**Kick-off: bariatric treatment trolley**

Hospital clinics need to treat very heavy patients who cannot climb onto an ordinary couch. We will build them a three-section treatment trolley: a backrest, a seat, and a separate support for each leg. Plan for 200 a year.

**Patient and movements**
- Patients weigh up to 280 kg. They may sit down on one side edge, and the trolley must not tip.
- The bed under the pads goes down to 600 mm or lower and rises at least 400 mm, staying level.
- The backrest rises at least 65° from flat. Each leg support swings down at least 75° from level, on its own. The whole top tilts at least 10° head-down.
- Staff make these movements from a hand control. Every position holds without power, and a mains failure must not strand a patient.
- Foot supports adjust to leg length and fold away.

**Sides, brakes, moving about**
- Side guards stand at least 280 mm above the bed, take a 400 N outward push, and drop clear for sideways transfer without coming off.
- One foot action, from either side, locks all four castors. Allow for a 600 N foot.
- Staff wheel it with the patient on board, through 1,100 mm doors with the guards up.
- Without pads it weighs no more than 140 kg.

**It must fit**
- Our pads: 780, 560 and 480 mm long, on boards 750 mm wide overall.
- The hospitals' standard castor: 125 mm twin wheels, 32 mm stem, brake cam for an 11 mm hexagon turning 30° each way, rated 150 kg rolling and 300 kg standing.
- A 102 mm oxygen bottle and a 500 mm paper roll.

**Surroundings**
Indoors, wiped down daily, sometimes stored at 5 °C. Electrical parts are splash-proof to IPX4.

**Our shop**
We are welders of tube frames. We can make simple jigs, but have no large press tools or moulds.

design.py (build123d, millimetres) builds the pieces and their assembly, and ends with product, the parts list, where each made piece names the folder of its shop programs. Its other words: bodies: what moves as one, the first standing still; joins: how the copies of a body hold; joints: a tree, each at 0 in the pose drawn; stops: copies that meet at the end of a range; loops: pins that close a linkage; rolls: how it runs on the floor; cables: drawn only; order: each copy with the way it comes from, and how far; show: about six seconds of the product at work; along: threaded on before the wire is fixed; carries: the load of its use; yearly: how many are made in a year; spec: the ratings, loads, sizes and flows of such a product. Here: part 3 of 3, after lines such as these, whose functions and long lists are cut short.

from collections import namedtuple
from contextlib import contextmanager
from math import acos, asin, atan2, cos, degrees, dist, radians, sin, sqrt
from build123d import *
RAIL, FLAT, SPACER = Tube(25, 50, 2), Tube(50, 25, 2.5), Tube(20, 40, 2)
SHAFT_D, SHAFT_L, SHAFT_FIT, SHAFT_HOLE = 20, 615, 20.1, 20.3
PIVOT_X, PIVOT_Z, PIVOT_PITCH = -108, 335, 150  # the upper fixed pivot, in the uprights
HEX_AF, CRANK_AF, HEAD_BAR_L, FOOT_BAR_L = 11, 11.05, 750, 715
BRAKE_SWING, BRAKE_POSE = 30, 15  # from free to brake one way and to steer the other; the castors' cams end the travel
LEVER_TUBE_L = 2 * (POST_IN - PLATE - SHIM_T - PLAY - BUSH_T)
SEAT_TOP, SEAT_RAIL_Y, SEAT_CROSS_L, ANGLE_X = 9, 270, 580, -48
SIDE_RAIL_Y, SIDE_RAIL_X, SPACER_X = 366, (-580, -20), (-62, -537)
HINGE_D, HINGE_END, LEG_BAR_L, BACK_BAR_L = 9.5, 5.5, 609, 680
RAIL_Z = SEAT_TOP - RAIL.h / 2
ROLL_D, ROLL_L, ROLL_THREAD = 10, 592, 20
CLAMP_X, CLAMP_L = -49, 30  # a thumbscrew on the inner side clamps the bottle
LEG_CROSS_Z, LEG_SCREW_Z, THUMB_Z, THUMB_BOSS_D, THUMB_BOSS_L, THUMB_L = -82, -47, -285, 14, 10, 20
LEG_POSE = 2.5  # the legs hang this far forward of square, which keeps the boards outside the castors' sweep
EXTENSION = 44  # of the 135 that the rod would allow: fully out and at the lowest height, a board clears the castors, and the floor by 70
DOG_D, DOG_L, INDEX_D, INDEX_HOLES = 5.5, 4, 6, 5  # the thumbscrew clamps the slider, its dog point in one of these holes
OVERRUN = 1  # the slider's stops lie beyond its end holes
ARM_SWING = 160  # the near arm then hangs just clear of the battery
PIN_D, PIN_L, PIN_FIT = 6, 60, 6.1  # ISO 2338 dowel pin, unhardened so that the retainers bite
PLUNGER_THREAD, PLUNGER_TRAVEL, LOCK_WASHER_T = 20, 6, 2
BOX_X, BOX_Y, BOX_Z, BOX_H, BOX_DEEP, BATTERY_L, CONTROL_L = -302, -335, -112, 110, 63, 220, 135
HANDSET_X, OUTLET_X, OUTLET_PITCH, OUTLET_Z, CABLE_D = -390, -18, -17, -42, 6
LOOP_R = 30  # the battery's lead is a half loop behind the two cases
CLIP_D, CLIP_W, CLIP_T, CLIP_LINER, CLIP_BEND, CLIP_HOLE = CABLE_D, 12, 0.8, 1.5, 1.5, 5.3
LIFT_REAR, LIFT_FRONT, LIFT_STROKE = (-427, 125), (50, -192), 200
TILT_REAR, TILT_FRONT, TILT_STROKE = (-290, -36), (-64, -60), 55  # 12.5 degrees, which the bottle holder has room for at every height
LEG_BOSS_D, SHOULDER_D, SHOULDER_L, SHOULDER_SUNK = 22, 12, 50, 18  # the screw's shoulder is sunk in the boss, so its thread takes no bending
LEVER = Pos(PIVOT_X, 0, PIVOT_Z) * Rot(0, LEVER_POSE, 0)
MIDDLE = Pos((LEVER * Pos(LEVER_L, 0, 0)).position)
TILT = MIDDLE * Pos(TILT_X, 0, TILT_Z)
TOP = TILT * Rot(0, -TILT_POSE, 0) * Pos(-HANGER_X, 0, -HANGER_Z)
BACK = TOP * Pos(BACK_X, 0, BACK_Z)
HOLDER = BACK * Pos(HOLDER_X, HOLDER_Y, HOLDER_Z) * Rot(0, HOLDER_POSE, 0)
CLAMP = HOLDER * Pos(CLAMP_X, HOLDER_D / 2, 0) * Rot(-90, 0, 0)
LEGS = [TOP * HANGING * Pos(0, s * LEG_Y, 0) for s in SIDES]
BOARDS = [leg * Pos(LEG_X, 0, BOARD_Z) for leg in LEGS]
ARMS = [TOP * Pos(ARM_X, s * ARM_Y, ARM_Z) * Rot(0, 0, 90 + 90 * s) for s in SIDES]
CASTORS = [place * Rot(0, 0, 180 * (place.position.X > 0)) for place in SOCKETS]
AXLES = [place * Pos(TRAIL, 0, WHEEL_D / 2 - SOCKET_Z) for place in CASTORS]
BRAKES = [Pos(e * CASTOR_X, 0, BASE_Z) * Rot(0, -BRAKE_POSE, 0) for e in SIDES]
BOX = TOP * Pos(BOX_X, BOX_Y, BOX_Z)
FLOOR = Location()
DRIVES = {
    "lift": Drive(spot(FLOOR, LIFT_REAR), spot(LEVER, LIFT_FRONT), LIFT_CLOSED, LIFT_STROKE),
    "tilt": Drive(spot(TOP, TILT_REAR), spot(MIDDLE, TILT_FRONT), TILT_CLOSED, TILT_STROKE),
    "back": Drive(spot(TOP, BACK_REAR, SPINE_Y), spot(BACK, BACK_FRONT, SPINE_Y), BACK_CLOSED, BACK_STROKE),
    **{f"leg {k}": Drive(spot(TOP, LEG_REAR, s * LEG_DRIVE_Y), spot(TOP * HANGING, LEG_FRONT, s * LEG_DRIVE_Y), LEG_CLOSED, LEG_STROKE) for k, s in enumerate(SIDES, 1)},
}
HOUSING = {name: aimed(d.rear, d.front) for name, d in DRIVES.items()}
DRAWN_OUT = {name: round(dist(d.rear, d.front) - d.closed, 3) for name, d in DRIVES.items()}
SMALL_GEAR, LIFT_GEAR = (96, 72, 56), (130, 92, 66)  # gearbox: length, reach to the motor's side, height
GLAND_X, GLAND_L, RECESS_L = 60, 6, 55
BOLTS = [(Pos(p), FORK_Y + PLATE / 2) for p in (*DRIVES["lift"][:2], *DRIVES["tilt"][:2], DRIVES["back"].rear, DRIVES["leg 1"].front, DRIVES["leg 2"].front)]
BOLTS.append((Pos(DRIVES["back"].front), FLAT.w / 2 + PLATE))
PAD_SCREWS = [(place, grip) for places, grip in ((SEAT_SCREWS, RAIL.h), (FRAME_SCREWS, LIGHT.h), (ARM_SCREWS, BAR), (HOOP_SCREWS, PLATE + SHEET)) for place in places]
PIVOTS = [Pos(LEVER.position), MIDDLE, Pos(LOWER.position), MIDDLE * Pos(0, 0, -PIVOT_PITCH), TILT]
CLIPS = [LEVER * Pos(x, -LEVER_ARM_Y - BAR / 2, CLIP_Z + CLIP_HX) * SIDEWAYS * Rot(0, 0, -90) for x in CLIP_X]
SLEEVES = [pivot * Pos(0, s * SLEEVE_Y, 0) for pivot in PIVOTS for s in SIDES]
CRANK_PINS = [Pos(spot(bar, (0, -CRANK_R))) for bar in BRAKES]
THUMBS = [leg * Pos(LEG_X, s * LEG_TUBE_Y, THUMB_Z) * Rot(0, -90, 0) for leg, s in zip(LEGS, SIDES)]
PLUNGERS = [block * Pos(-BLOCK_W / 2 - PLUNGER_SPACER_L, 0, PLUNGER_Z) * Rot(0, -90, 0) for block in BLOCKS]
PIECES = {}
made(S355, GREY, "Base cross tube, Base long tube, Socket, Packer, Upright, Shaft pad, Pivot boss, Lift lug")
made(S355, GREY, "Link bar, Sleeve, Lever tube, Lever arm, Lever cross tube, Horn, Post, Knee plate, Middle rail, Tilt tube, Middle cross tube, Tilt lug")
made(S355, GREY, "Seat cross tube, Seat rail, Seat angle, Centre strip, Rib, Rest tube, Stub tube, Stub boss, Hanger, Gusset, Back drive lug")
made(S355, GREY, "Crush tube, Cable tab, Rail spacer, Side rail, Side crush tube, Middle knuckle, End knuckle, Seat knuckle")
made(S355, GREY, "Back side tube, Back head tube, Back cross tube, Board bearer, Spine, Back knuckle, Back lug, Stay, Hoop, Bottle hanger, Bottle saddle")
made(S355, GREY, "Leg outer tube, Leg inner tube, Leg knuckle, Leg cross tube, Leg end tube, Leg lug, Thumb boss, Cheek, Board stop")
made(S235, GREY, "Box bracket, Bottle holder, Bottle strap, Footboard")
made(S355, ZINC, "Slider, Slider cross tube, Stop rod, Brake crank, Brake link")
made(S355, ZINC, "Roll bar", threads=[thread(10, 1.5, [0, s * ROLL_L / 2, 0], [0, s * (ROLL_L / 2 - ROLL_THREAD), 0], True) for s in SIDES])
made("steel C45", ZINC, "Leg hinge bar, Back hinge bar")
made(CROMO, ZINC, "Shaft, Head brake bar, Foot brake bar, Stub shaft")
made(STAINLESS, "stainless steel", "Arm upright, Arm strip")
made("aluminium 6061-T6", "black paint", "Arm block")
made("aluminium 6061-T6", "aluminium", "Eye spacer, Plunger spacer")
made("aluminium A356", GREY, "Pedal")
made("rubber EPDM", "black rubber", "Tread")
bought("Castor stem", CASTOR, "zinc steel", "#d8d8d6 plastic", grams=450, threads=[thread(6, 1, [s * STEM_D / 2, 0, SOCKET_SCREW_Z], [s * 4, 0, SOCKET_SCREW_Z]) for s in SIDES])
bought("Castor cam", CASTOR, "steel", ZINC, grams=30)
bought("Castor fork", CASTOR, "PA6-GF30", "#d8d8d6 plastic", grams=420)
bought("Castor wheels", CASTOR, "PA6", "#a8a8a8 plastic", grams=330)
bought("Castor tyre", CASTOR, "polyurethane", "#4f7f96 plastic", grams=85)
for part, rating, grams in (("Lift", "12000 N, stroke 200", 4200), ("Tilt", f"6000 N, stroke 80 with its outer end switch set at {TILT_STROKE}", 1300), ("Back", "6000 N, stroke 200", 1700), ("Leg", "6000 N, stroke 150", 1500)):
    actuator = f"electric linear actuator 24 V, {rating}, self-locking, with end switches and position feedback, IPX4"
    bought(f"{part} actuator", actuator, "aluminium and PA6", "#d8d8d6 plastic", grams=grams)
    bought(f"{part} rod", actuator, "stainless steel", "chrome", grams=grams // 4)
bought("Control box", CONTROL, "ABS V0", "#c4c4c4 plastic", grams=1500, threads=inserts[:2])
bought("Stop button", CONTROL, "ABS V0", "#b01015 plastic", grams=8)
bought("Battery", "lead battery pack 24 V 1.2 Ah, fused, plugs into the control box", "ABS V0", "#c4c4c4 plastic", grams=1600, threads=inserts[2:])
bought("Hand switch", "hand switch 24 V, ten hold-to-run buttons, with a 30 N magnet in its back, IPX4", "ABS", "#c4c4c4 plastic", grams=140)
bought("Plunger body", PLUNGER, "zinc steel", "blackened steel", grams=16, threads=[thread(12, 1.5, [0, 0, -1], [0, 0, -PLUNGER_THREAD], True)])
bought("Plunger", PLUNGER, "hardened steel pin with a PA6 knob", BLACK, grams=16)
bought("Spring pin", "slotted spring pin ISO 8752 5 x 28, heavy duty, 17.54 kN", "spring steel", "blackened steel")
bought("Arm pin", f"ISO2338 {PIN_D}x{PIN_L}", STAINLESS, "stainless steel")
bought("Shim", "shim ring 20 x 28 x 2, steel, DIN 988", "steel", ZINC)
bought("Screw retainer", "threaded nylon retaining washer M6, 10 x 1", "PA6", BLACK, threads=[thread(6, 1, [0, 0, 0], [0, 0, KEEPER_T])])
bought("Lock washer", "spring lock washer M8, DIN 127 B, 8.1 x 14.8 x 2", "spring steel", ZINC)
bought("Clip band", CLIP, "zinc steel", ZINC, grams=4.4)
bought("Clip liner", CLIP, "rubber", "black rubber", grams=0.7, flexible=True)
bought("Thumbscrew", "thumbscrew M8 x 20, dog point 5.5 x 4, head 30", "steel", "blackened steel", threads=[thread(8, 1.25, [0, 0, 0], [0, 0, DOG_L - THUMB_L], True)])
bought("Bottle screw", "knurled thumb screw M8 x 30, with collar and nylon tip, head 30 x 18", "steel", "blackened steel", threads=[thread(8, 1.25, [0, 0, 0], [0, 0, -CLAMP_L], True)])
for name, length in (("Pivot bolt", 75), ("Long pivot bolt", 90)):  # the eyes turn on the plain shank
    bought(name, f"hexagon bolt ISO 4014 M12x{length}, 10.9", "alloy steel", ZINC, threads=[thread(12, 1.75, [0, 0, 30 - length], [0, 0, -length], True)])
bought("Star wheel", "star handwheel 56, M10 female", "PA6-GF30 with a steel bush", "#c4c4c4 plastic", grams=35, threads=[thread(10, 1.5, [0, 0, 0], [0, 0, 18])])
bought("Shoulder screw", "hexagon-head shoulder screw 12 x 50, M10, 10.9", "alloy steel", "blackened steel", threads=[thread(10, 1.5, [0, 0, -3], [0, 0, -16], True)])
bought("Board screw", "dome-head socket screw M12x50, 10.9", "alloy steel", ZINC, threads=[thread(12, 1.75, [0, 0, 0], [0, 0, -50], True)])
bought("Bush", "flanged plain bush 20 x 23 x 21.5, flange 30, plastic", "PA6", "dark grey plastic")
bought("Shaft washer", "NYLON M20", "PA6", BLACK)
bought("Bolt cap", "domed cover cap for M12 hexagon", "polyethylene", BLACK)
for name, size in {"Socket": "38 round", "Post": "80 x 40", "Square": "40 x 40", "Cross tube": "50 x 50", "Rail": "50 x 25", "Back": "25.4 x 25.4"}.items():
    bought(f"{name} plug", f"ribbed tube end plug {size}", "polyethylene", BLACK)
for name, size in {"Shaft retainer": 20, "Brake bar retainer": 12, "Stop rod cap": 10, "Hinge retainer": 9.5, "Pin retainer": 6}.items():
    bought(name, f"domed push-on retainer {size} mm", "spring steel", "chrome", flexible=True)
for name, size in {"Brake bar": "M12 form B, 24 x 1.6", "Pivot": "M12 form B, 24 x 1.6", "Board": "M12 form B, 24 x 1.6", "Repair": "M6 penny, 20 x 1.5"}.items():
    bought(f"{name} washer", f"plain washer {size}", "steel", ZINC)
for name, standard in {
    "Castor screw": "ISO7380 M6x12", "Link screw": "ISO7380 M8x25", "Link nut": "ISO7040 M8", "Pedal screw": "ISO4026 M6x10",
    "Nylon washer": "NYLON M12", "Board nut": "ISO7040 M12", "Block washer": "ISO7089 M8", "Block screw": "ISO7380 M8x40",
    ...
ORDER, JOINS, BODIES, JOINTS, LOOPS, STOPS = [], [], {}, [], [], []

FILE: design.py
UP, DOWN, FOOT, HEAD, NEAR, FAR = (0, 0, 1), (0, 0, -1), (1, 0, 0), (-1, 0, 0), (0, -1, 0), (0, 1, 0)
PAIR = ((1, NEAR, FAR), (2, FAR, NEAR))  # a side's number, its way out and its way in


def way(frame, direction):
    return tuple((frame * Pos(direction)).position - frame.position)

def put(body, copies, source=UP, travel=60, **joins):
    """One step. `body` is a name, or one for each copy; `source` a direction or a list of moves; joins are weld="A-1, B-1" and the like."""
    copies = copies.split(", ")
    ORDER.append({"put": copies, **({"path": source} if isinstance(source, list) else {"from": source, "travel": travel})})
    for k, copy in enumerate(copies):
        BODIES.setdefault(body if isinstance(body, str) else body[k], []).append(copy)
        JOINS.extend([copy, other, how] for how, others in joins.items() for other in others.split(", "))


@contextmanager
def group(name, source, travel):
    """The steps inside are done on the bench, and the whole is then fitted."""
    first = len(ORDER)
    yield
    ORDER[first:] = [{"group": name, "steps": ORDER[first:]}, {"put": [f"@{name}"], "from": source, "travel": travel}]


def joint(name, kind, on, at, axis, **words):
    JOINTS.append({"name": name, "type": kind, "on": on, "moves": name, "at": tuple(at), "axis": axis, **words})


def stop(name, at, *between):
    STOPS.append({"joint": name, "at": at, "between": between})


def press_bushes(body, number, tube):
    for k, out, _ in PAIR:
        put(body, f"Bush-{2 * number - 2 + k}", out, 30, press=tube)


def post_with_boss(body, post, n, out, inward):
    """Welded and reamed on the bench, then fitted from that side."""
    with group(f"post {n}", out, 60):
        put(body, post)
        put(body, f"Shaft pad-{n}", inward, weld=post)
        put(body, f"Pivot boss-{n}", out, weld=post)


def pin_stub(body, n, out):
    put(body, f"Stub shaft-{n}", out, 45)
    put(body, f"Spring pin-{n}", DOWN, 45, press=f"Pivot boss-{n}, Stub shaft-{n}")

def bolt_up(body, n, access=UP):
    """An actuator's bolt, its washers, locknut and caps, brought in from `access`."""
    (bolt, draw), locknut = (f"Pivot bolt-{n}", -78) if n < len(BOLTS) else ("Long pivot bolt-1", -95), f"Pivot nut-{n}"
    near, far, long = ([(0, y, 0), tuple(120 * Vector(access))] for y in (-28, 28, draw))
    for copy, path in ((f"Pivot washer-{2 * n - 1}", near), (f"Pivot washer-{2 * n}", far), (bolt, long), (locknut, far)):
        put(body, copy, path)
    put(body, f"Bolt cap-{2 * n - 1}", near, press=bolt)
    put(body, f"Bolt cap-{2 * n}", far, press=locknut)


def fit_actuator(name, part, n, on, moves, source, travel, **words):
    drive, pair = DRIVES[name], [f"{part} actuator-{n}", f"{part} rod-{n}"]
    put([f"{name} actuator", f"{name} drive"], ", ".join(pair), source, travel)
    joint(f"{name} actuator", "hinge", on, drive.rear, FAR)
    joint(f"{name} drive", "slide", f"{name} actuator", drive.front, way(HOUSING[name], FOOT), range=[-DRAWN_OUT[name], drive.stroke - DRAWN_OUT[name]], holds_by=pair, **words)
    LOOPS.append({"between": [f"{name} drive", moves], "at": tuple(drive.front), "axis": FAR})


def pad_screws(body, kind, numbers, first):
    """The screws of that kind; `first` counts the pad screws of the kinds before it."""
    for n in numbers:
        place, grip = PAD_SCREWS[first + n - 1]
        put(body, f"Repair washer-{first + n}", way(place, DOWN), 10)
        put(body, f"{kind}-{n}", way(place, DOWN), grip + 20)
        put(body, f"Hoop nut-{n}" if kind == "Hoop screw" else f"Screw retainer-{first + n}", way(place, UP), 20)


# The base
put("base", "Base cross tube-1")
put("base", "Lift lug-1, Lift lug-2", FOOT, weld="Base cross tube-1")
put("base", "Base long tube-1, Base long tube-2", FOOT, weld="Base cross tube-1")
put("base", "Base cross tube-2", FOOT, weld="Base long tube-1, Base long tube-2")
for k, out, inward in PAIR:
    put("base", f"Socket-{k}", out, weld="Base cross tube-1")
    put("base", f"Socket-{k + 2}", out, weld="Base cross tube-2")
    put("base", f"Packer-{k}", out, weld=f"Base long tube-{k}")
    post_with_boss("base", f"Upright-{k}", k, out, inward)
    JOINS.append([f"Upright-{k}", f"Packer-{k}", "weld"])
for k, out, _ in PAIR:
    put("base", f"Post plug-{k}", UP, 20, press=f"Upright-{k}")
    pin_stub("base", k, out)

# Castors and brake
for n, (castor, axle) in enumerate(zip(CASTORS, AXLES), 1):
    wheels = f"wheels {n}"
    put("base", f"Socket plug-{n}", UP, 20, press=f"Socket-{n}")
    put(["base", "brake" if n < 3 else "foot brake", f"swivel {n}", wheels, wheels, wheels],
        f"Castor stem-{n}, Castor cam-{n}, Castor fork-{n}, Castor wheels-{n}, Castor tyre-{2 * n - 1}, Castor tyre-{2 * n}", DOWN, 70)
    put("base", f"Castor screw-{2 * n - 1}", HEAD, 15)
    put("base", f"Castor screw-{2 * n}", FOOT, 15)
    joint(f"swivel {n}", "hinge", "base", castor.position, UP)
    joint(wheels, "hinge", f"swivel {n}", axle.position, FAR)
for k, (body, bar) in enumerate((("brake", "Head brake bar-1"), ("foot brake", "Foot brake bar-1")), 1):
    put(body, f"Brake crank-{k}", (HEAD, FOOT)[k - 1], 50)
    put(body, bar, NEAR, HEAD_BAR_L)
put("brake link", "Brake link-1", DOWN)
put(["brake", "foot brake"], "Link screw-1, Link screw-2", NEAR, 25)
put(["brake", "foot brake"], "Link nut-1, Link nut-2", FAR, 15)
for k, out, _ in PAIR:
    put("brake", f"Pedal-{k}", out, 40)
    put("brake", f"Pedal screw-{k}", way(BRAKES[0], DOWN), 15)
    put("brake", f"Tread-{2 * k - 1}, Tread-{2 * k}", way(BRAKES[0], UP), 10, glue=f"Pedal-{k}")
    put("foot brake", f"Brake bar washer-{k}", out, 15)
    put("foot brake", f"Brake bar retainer-{k}", out, 15, press="Foot brake bar-1")
joint("brake", "hinge", "base", BRAKES[0].position, FAR, range=[BRAKE_POSE - BRAKE_SWING, BRAKE_POSE + BRAKE_SWING], holds_by=["Castor cam-1", "Castor stem-1"])
joint("brake link", "hinge", "brake", CRANK_PINS[0].position, FAR)
joint("foot brake", "hinge", "base", BRAKES[1].position, FAR)
LOOPS.append({"between": ["brake link", "foot brake"], "at": tuple(CRANK_PINS[1].position), "axis": FAR})

# Lift actuator, lever and middle frame
fit_actuator("lift", "Lift", 1, "base", "lever", way(HOUSING["lift"], FOOT), 60)
bolt_up("base", 1)
with group("lever", UP, 280):
    put("lever", "Lever cross tube-1")
    for k, out, _ in PAIR:
        put("lever", f"Horn-{k}", out, 150, weld="Lever cross tube-1")
        put("lever", f"Lever arm-{k}", out, weld="Lever cross tube-1")
    put("lever", "Lever tube-1, Lever tube-2", NEAR, LEVER_TUBE_L, weld="Lever arm-1, Lever arm-2")
    for k in (1, 2):
        press_bushes("lever", len(SLEEVES) + k, f"Lever tube-{k}")
    for n in range(1, len(CLIPS) + 1):
        for copies in (f"Clip band-{n}, Clip liner-{n}", f"Clip washer-{n}", f"Clip screw-{n}"):
            put("lever", copies, NEAR, 10)
put("base", "Shim-1, Shim-2", UP, 45)
put("base", "Shaft-1", NEAR, SHAFT_L)
bolt_up("lever", 2)
with group("middle frame", UP, 300):
    put("middle", "Middle cross tube-1")
    put("middle", "Tilt lug-1, Tilt lug-2", HEAD, weld="Middle cross tube-1")
    for k, out, inward in PAIR:
        put("middle", f"Middle rail-{k}", out, weld="Middle cross tube-1")
        post_with_boss("middle", f"Post-{k}", k + 2, out, inward)
        JOINS.append([f"Post-{k}", f"Middle rail-{k}", "weld"])
        JOINS.append([f"Post-{k}", "Middle cross tube-1", "weld"])
        put("middle", f"Knee plate-{k}", inward, weld=f"Middle rail-{k}, Post-{k}")
    put("middle", "Tilt tube-1", UP, weld="Middle rail-1, Middle rail-2")
    for k, out, _ in PAIR:
        pin_stub("middle", k + 2, out)
        put("middle", f"Square plug-{k}", HEAD, 20, press=f"Middle rail-{k}")
        put("middle", f"Square plug-{k + 2}", FOOT, 20, press=f"Middle rail-{k}")
put("middle", "Shim-3, Shim-4", FOOT, 60)
put("middle", "Shaft-2", NEAR, SHAFT_L)
joint("lever", "hinge", "base", LEVER.position, NEAR)
joint("middle", "hinge", "lever", MIDDLE.position, FAR)
for row, (name, on_base, on_post) in enumerate((("upper", 0, 1), ("lower", 2, 3))):
    for k, out, _ in PAIR:
        link, bar, ends = f"{name} link {k}", f"Link bar-{2 * row + k}", (2 * on_base + k, 2 * on_post + k)
        put(["base", "middle"], f"Shaft washer-{ends[0]}, Shaft washer-{ends[1]}", out, 90)
        with group(link, out, 90):
            put(link, bar)
            for n, end in zip(ends, (HEAD, FOOT)):
                put(link, f"Sleeve-{n}", way(LEVER, end), weld=bar)
            for n in ends:
                press_bushes(link, n, f"Sleeve-{n}")
        for body, n, shaft in zip(("base", "middle"), ends, (f"Stub shaft-{k}", f"Stub shaft-{k + 2}") if row else ("Shaft-1", "Shaft-2")):
            put(body, f"Shaft retainer-{n}", out, 15, press=shaft)
        joint(link, "hinge", "base", PIVOTS[on_base].position, NEAR)
        LOOPS.append({"between": [link, "middle"], "at": tuple(PIVOTS[on_post].position), "axis": FAR})

# Tilt actuator and top frame
T_UP, T_DOWN, T_FOOT, T_HEAD = (way(TOP, d) for d in (UP, DOWN, FOOT, HEAD))
fit_actuator("tilt", "Tilt", 1, "top", "middle", way(HOUSING["tilt"], HEAD), 300)
bolt_up("middle", 4, DOWN)
with group("top frame", UP, 160):
    put("top", "Centre strip-1")
    put("top", "Rib-1, Rib-2", T_DOWN, weld="Centre strip-1")
    put("top", "Seat cross tube-1", T_HEAD, weld="Centre strip-1, Rib-1, Rib-2")
    put("top", "Seat rail-1, Seat rail-2", T_FOOT, weld="Seat cross tube-1")
    put("top", "Seat angle-1", T_FOOT, weld="Centre strip-1, Rib-1, Rib-2, Seat rail-1, Seat rail-2")
    put("top", "Middle knuckle-1, End knuckle-1, End knuckle-2", T_FOOT, weld="Seat angle-1")
    put("top", "Cable tab-1, Cable tab-2", T_DOWN, weld="Seat angle-1")
    put("top", "Seat knuckle-1, Seat knuckle-2", T_UP, weld="Seat cross tube-1")
    put("top", "Rest tube-1, Rest tube-2", T_HEAD, weld="Seat cross tube-1")
    put("top", "Back drive lug-1, Back drive lug-2", T_DOWN, weld="Seat cross tube-1")
    for k, out, _ in PAIR:
        put("top", f"Crush tube-{k}, Crush tube-{k + 2}", T_UP, weld=f"Seat rail-{k}")
        with group(f"stub {k}", T_FOOT, 60):
            put("top", f"Stub tube-{k}")
            put("top", f"Stub boss-{k}", NEAR, weld=f"Stub tube-{k}")
        JOINS.append([f"Stub tube-{k}", "Seat cross tube-1", "weld"])
        put("top", f"Hanger-{k}", T_DOWN, weld=f"Seat cross tube-1, Seat rail-{k}")
        put("top", f"Gusset-{k}", T_DOWN, 100, weld=f"Hanger-{k}, Seat cross tube-1, Rest tube-{k}")
        put("top", f"Sleeve-{k + 8}", T_DOWN, weld=f"Hanger-{k}")
        put("top", f"Rail spacer-{k}, Rail spacer-{k + 2}", out, weld=f"Seat rail-{k}")
        put("top", f"Side rail-{k}", out, weld=f"Rail spacer-{k}, Rail spacer-{k + 2}")
        put("top", f"Side crush tube-{2 * k - 1}, Side crush tube-{2 * k}", out, weld=f"Side rail-{k}")
    put("top", "Box bracket-1", T_DOWN, weld="Side rail-1")
    for k, out, _ in PAIR:
        press_bushes("top", k + 8, f"Sleeve-{k + 8}")
        put("top", f"Cross tube plug-{k}", out, 20, press="Seat cross tube-1")
        put("top", f"Square plug-{k + 4}", T_HEAD, 20, press=f"Rest tube-{k}")
        put("top", f"Square plug-{k + 6}", T_FOOT, 20, press=f"Stub tube-{k}")
        put("top", f"Rail plug-{k}", T_HEAD, 20, press=f"Side rail-{k}")
        put("top", f"Rail plug-{k + 2}", T_FOOT, 20, press=f"Side rail-{k}")
    pad_screws("top", "Seat pad screw", range(1, 5), 0)
put("middle", "Shaft washer-9, Shaft washer-10", UP, 45)
put("middle", "Shaft-3", NEAR, SHAFT_L)
for k, out, _ in PAIR:
    put("middle", f"Shaft retainer-{k + 8}", out, 15, press="Shaft-3")
bolt_up("top", 3, FOOT)
joint("top", "hinge", "middle", TILT.position, NEAR)

# Backrest
B_UP, B_DOWN, B_HEAD = (way(BACK, d) for d in (UP, DOWN, HEAD))
fit_actuator("back", "Back", 1, "top", "backrest", way(HOUSING["back"], FOOT), 60)
bolt_up("top", 5)
with group("backrest", B_UP, 260):
    put("backrest", "Spine-1")
    put("backrest", "Back head tube-1, Back cross tube-1", B_UP, weld="Spine-1")
    for k, out, _ in PAIR:
        put("backrest", f"Back lug-{k}", out, weld="Spine-1, Back head tube-1")
        put("backrest", f"Back side tube-{k}", out, weld="Back head tube-1, Back cross tube-1")
        put("backrest", f"Back knuckle-{k}", B_UP, weld=f"Back side tube-{k}")
    put("backrest", "Board bearer-1", B_UP, weld="Back cross tube-1")
    put("backrest", "Stay-1, Stay-2", B_HEAD, weld="Back head tube-1")
    put("backrest", "Bottle hanger-1", B_DOWN, weld="Back cross tube-1")
    put("backrest", "Bottle saddle-1", B_DOWN, weld="Bottle hanger-1")
    put("backrest", "Bottle holder-1", B_DOWN, weld="Bottle saddle-1")
    put("backrest", "Bottle strap-1", way(HOLDER, FOOT), weld="Bottle holder-1")
    put("backrest", "Thumb boss-3", FAR, 20, weld="Bottle holder-1")
    put("bottle clamp", "Bottle screw-1", FAR, 35)
    for k in (1, 2):
        put("backrest", f"Back plug-{k}", B_HEAD, 20, press=f"Back side tube-{k}")
    pad_screws("backrest", "Frame pad screw", range(1, 5), 4)
    put("backrest", "Hoop-1", B_UP, 220)
    pad_screws("backrest", "Hoop screw", (1, 2), 20)
    put("backrest", "Roll bar-1", NEAR, ROLL_L)
    for k, out, _ in PAIR:
        put("backrest", f"Star wheel-{k}", out, 20)
put("top", "Back hinge bar-1", NEAR, BACK_BAR_L)
put("backrest", "Eye spacer-1, Eye spacer-2", B_DOWN, 40)
bolt_up("backrest", 8, DOWN)
joint("backrest", "hinge", "top", BACK.position, FAR)
joint("bottle clamp", "screw", "backrest", CLAMP.position, FAR, pitch=1.25, range=[0, CLAMP_L / 1.25 * 360], comes_out=True)

# Leg sections, extensions and footboards
L_UP, L_DOWN, L_FOOT, L_HEAD = (way(LEGS[0], d) for d in (UP, DOWN, FOOT, HEAD))
for k, out, inward in PAIR:
    leg, slide, board, thumb = f"leg {k}", f"extension {k}", f"footboard {k}", f"thumbscrew {k}"
    a, b, tubes = 2 * k - 1, 2 * k, f"Leg outer tube-{k}, Leg inner tube-{k}"
    fit_actuator(leg, "Leg", k, "top", leg, T_UP, 120)
    put("top", f"Shoulder screw-{k}", NEAR, SHOULDER_L + 17)
    with group(leg, L_FOOT, 120):
        put(leg, f"Leg cross tube-{k}")
        put(leg, f"Leg lug-{a}, Leg lug-{b}", L_HEAD, weld=f"Leg cross tube-{k}")
        put(leg, tubes, L_FOOT, weld=f"Leg cross tube-{k}")
        put(leg, f"Leg end tube-{k}", L_FOOT, weld=tubes)
        put(leg, f"Leg knuckle-{k}", L_UP, weld=tubes)
        put(leg, f"Thumb boss-{k}", L_HEAD, weld=f"Leg outer tube-{k}")
        with group(slide, L_DOWN, 260):
            put(slide, f"Slider cross tube-{k}")
            put(slide, f"Stop rod-{k}", L_UP, weld=f"Slider cross tube-{k}")
            put(slide, f"Slider-{a}, Slider-{b}", L_FOOT, weld=f"Slider cross tube-{k}")
        put(slide, f"Spring pin-{k + 4}", L_FOOT, 25, press=f"Stop rod-{k}")
        put(slide, f"Stop rod cap-{k}", L_UP, 5.5, press=f"Stop rod-{k}")
        put(thumb, f"Thumbscrew-{k}", L_HEAD, 25)
        pad_screws(leg, "Frame pad screw", (a + 4, b + 4), 4)
        with group(board, L_DOWN, 260):
            put(board, f"Footboard-{k}")
            put(board, f"Cheek-{a}, Cheek-{b}", L_HEAD, weld=f"Footboard-{k}")
            put(board, f"Board stop-{k}", NEAR, 200, weld=f"Cheek-{a}, Cheek-{b}")
        for n, (_, head_side, nut_side) in zip((a, b), PAIR):  # the locknuts are set so that the board takes 10 Nm to turn
            put(slide, f"Nylon washer-{n}", L_DOWN, 40)
            put(slide, f"Board washer-{2 * n - 1}", head_side, 10)
            put(slide, f"Board screw-{n}", head_side, 55)
            put(slide, f"Board washer-{2 * n}", nut_side, 25)
            put(slide, f"Board nut-{n}", nut_side, 25)
    joint(leg, "hinge", "top", LEGS[k - 1].position, NEAR)
    joint(thumb, "screw", leg, THUMBS[k - 1].position, L_HEAD, pitch=1.25, range=[0, (THUMB_L - DOG_L) / 1.25 * 360], comes_out=True)
    joint(slide, "slide", leg, BOARDS[k - 1].position, L_DOWN, range=[-OVERRUN, EXTENSION + OVERRUN], after={thumb: 4 * 360}, holds_by=[f"Thumbscrew-{k}", f"Slider-{3 * k - 2}"])
    joint(board, "hinge", slide, BOARDS[k - 1].position, FAR, range=[0, 90], holds_by=[f"Nylon washer-{a}", f"Cheek-{a}"])
    stop(slide, -OVERRUN, f"Slider cross tube-{k}", f"Leg end tube-{k}")
    stop(slide, EXTENSION + OVERRUN, f"Spring pin-{k + 4}", f"Leg end tube-{k}")
    stop(board, 90, f"Board stop-{k}", f"Slider-{a}")
put("top", "Leg hinge bar-1", NEAR, LEG_BAR_L)
for k, out, _ in PAIR:
    bolt_up(f"leg {k}", k + 5, DOWN)
    put("top", f"Hinge retainer-{k}", out, 10, press="Leg hinge bar-1")
    put("top", f"Hinge retainer-{k + 2}", out, 10, press="Back hinge bar-1")

# Electrics
put("top", "Control box-1, Stop button-1, Battery-1", NEAR)
put("top", "Box screw-1, Box screw-2, Box screw-3, Box screw-4", FAR, 15)
put("top", "Hand switch-1", FAR, magnet="Side rail-2")

# Arms
for k, out, inward in PAIR:
    arm, ends = f"arm {k}", (2 * k - 1, 2 * k)
    knob_side, far_side = way(ARMS[k - 1], HEAD), way(ARMS[k - 1], FOOT)
    for n in ends:
        put("top", f"Arm block-{n}", out)
        put("top", f"Block washer-{n}", inward, 10)
        put("top", f"Lock washer-{n}", inward, 10)
        put("top", f"Block screw-{n}", inward, 41)
    with group(arm, out, 60):
        put(arm, f"Arm strip-{ends[0]}")
        put(arm, f"Arm upright-{ends[0]}, Arm upright-{ends[1]}", T_DOWN, weld=f"Arm strip-{ends[0]}")
        put(arm, f"Arm strip-{ends[1]}", inward, weld=f"Arm upright-{ends[0]}, Arm upright-{ends[1]}")
        pad_screws(arm, "Arm pad screw", range(4 * k - 3, 4 * k + 1), 12)
    for n, outer, inner in zip(ends, (knob_side, far_side), (far_side, knob_side)):
        caps, pin = {far_side: f"Pin retainer-{2 * n - 1}", knob_side: f"Pin retainer-{2 * n}"}, f"Arm pin-{n}"
        with group(f"arm pin {n}", outer, PIN_L):
            put("top", pin)
            put("top", caps[outer], outer, 10, press=pin)
        put("top", caps[inner], inner, 10, press=pin)  # against a cupped anvil on the outer cap
        put("top", f"Plunger spacer-{n}", knob_side, 10)
        put(["top", f"plunger {n}"], f"Plunger body-{n}, Plunger-{n}", knob_side, 30)
        joint(f"plunger {n}", "slide", "top", PLUNGERS[n - 1].position, knob_side, range=[0, PLUNGER_TRAVEL])
    upright, drawn_back = f"Arm upright-{ends[0]}", {f"plunger {n}": PLUNGER_TRAVEL for n in ends}
    joint(arm, "hinge", "top", ARMS[k - 1].position, far_side, range=[0, ARM_SWING], after=drawn_back, holds_by=[f"Plunger-{ends[0]}", upright])
    for at in (0, ARM_SWING):
        stop(arm, at, upright, f"Arm block-{ends[0]}")


# ======== Cables from the control box to the battery, each motor and the hand switch, all at 24 V with sealed plugs
# The trolley runs on a detachable mains lead with a 5 A fuse in its plug; the battery is its reserve while it is wheeled
# Each bend has room for a radius of three cable diameters
# The cable ties along the top frame are left out
def on(body, frame, at, direction):
    return [body, tuple((frame * Pos(at)).position), way(frame, direction)]


def cable(outlet, *through):
    x = BOX_X + OUTLET_X + outlet * OUTLET_PITCH
    start = [on("top", TOP, (x, BOX_Y + GLAND_L, BOX_Z + OUTLET_Z), FAR), on("top", TOP, (x, -SEAT_RAIL_Y, -90), (0, 1, 0.5))]
    return {"d": CABLE_D, "finish": "grey plastic", "through": start + list(through)}


def gland(name, gear=SMALL_GEAR):
    return on(f"{name} actuator", HOUSING[name], (GLAND_X, -gear[1] - GLAND_L, 0), FAR)


CABLES = [
    {"d": CABLE_D, "finish": "grey plastic", "through": [on("top", BOX, (OUTLET_X + x * LOOP_R, GLAND_L + y * LOOP_R, OUTLET_Z), to) for x, y, to in ((0, 0, FAR), (1, 1, FOOT), (2, 0, NEAR))]},
    cable(1, gland("tilt")),
    cable(3, on("top", TOP, (-366, -255, -53), UP), on("top", TOP, (-366, -249, -38), (0, 1, 1)), gland("leg 1")),
    cable(2, on("top", TOP, (-360, -150, -85), FAR), on("top", TOP, (-360, 10, -70), FAR), gland("leg 2")),
    cable(4, on("top", TOP, (-380, -180, -85), FAR), on("top", TOP, (-440, 300, -80), (-1, 2, 0)), on("top", TOP, (-502, 385, -52), UP),
          on("top", TOP, (HANDSET_X - 80, SIDE_RAIL_Y + RAIL.w / 2 + 9, RAIL_Z - 4), FOOT)),
    cable(5, on("top", TOP, (-430, -150, -80), (-1, 1, 0)), on("top", TOP, (-660, -40, -65), HEAD), gland("back")),
    cable(6, on("middle", TILT, (70, -195, 40), (-1, 2, -0.5)), on("middle", TILT, (110, -145, 15), (1, 0, -0.3)), on("middle", MIDDLE, (-25, -165, 45), DOWN),
          *[on("lever", clip, (0, 0, CLIP_D / 2 + CLIP_LINER + CLIP_T), NEAR) for clip in reversed(CLIPS)],
          on("base", FLOOR, (PIVOT_X + 15, -163, PIVOT_Z - 40), (-1, 0, -1.5)), on("base", FLOOR, (-220, -124, 245), (-1, 0, -0.5)),
          on("base", FLOOR, (-310, -127, 170), (-1, 0, -0.9)), gland("lift", LIFT_GEAR)),
]

product = {
    "name": "Bariatric three-section treatment trolley",
    "yearly": 200,
    "pieces": PIECES,
    "bodies": BODIES,
    "joins": JOINS,
    "joints": JOINTS,
    "loops": LOOPS,
    "stops": STOPS,
    "order": ORDER,
    "cables": CABLES,
    "rolls": {"along": FOOT, "wheels": [[f"wheels {n}", f"Castor tyre-{2 * n}"] for n in range(1, 5)]},
    "carries": [
        {"on": ["Back side tube-1", "Back side tube-2"], "newtons": 1345},
        {"on": ["Seat rail-1", "Seat rail-2"], "newtons": 965},
        {"on": ["Leg cross tube-1", "Leg cross tube-2"], "newtons": 830},
    ],
    "show": [
        {"move": {"lift drive": LIFT_STROKE}, "seconds": 1.5},
        {"move": {"back drive": 170, "leg 1 drive": 150, "leg 2 drive": 150}, "seconds": 1.5},
        {"move": {"tilt drive": TILT_STROKE - DRAWN_OUT["tilt"]}, "seconds": 1},
        {"move": {"plunger 1": PLUNGER_TRAVEL, "plunger 2": PLUNGER_TRAVEL}, "seconds": 0.3},
        {"move": {"arm 1": ARM_SWING, "footboard 1": 90, "footboard 2": 90}, "seconds": 1.2},
    ],
    "spec": {
        "volts": 24,
        "watts": 360,
        "loads": [
            {"on": "Arm strip-1", "newtons": 500, "way": NEAR},
            {"on": "Tread-1", "newtons": 700, "way": DOWN},
            {"joint": "backrest", "newton_metres": 525},  # 1345 N in the middle of a 780 pad
            *[{"joint": f"leg {k}", "newton_metres": 100} for k in (1, 2)],  # 415 N in the middle of a level 480 pad
            *[{"joint": f"footboard {k}", "newtons": 415} for k in (1, 2)],
        ],
        "work": [
            {"drive": "lift drive", "by": "motor", "out": "lever", "travel": 73, "rated": 12000},
            {"drive": "tilt drive", "by": "motor", "out": "top", "travel": 12.5, "rated": 6000},
            {"drive": "back drive", "by": "motor", "out": "backrest", "travel": 75, "rated": 6000},
            {"drive": "leg 1 drive", "by": "motor", "out": "leg 1", "travel": 90 - LEG_POSE, "rated": 6000},
            {"drive": "brake", "by": "foot", "out": "foot brake", "travel": 2 * BRAKE_SWING},
        ],
    },
}
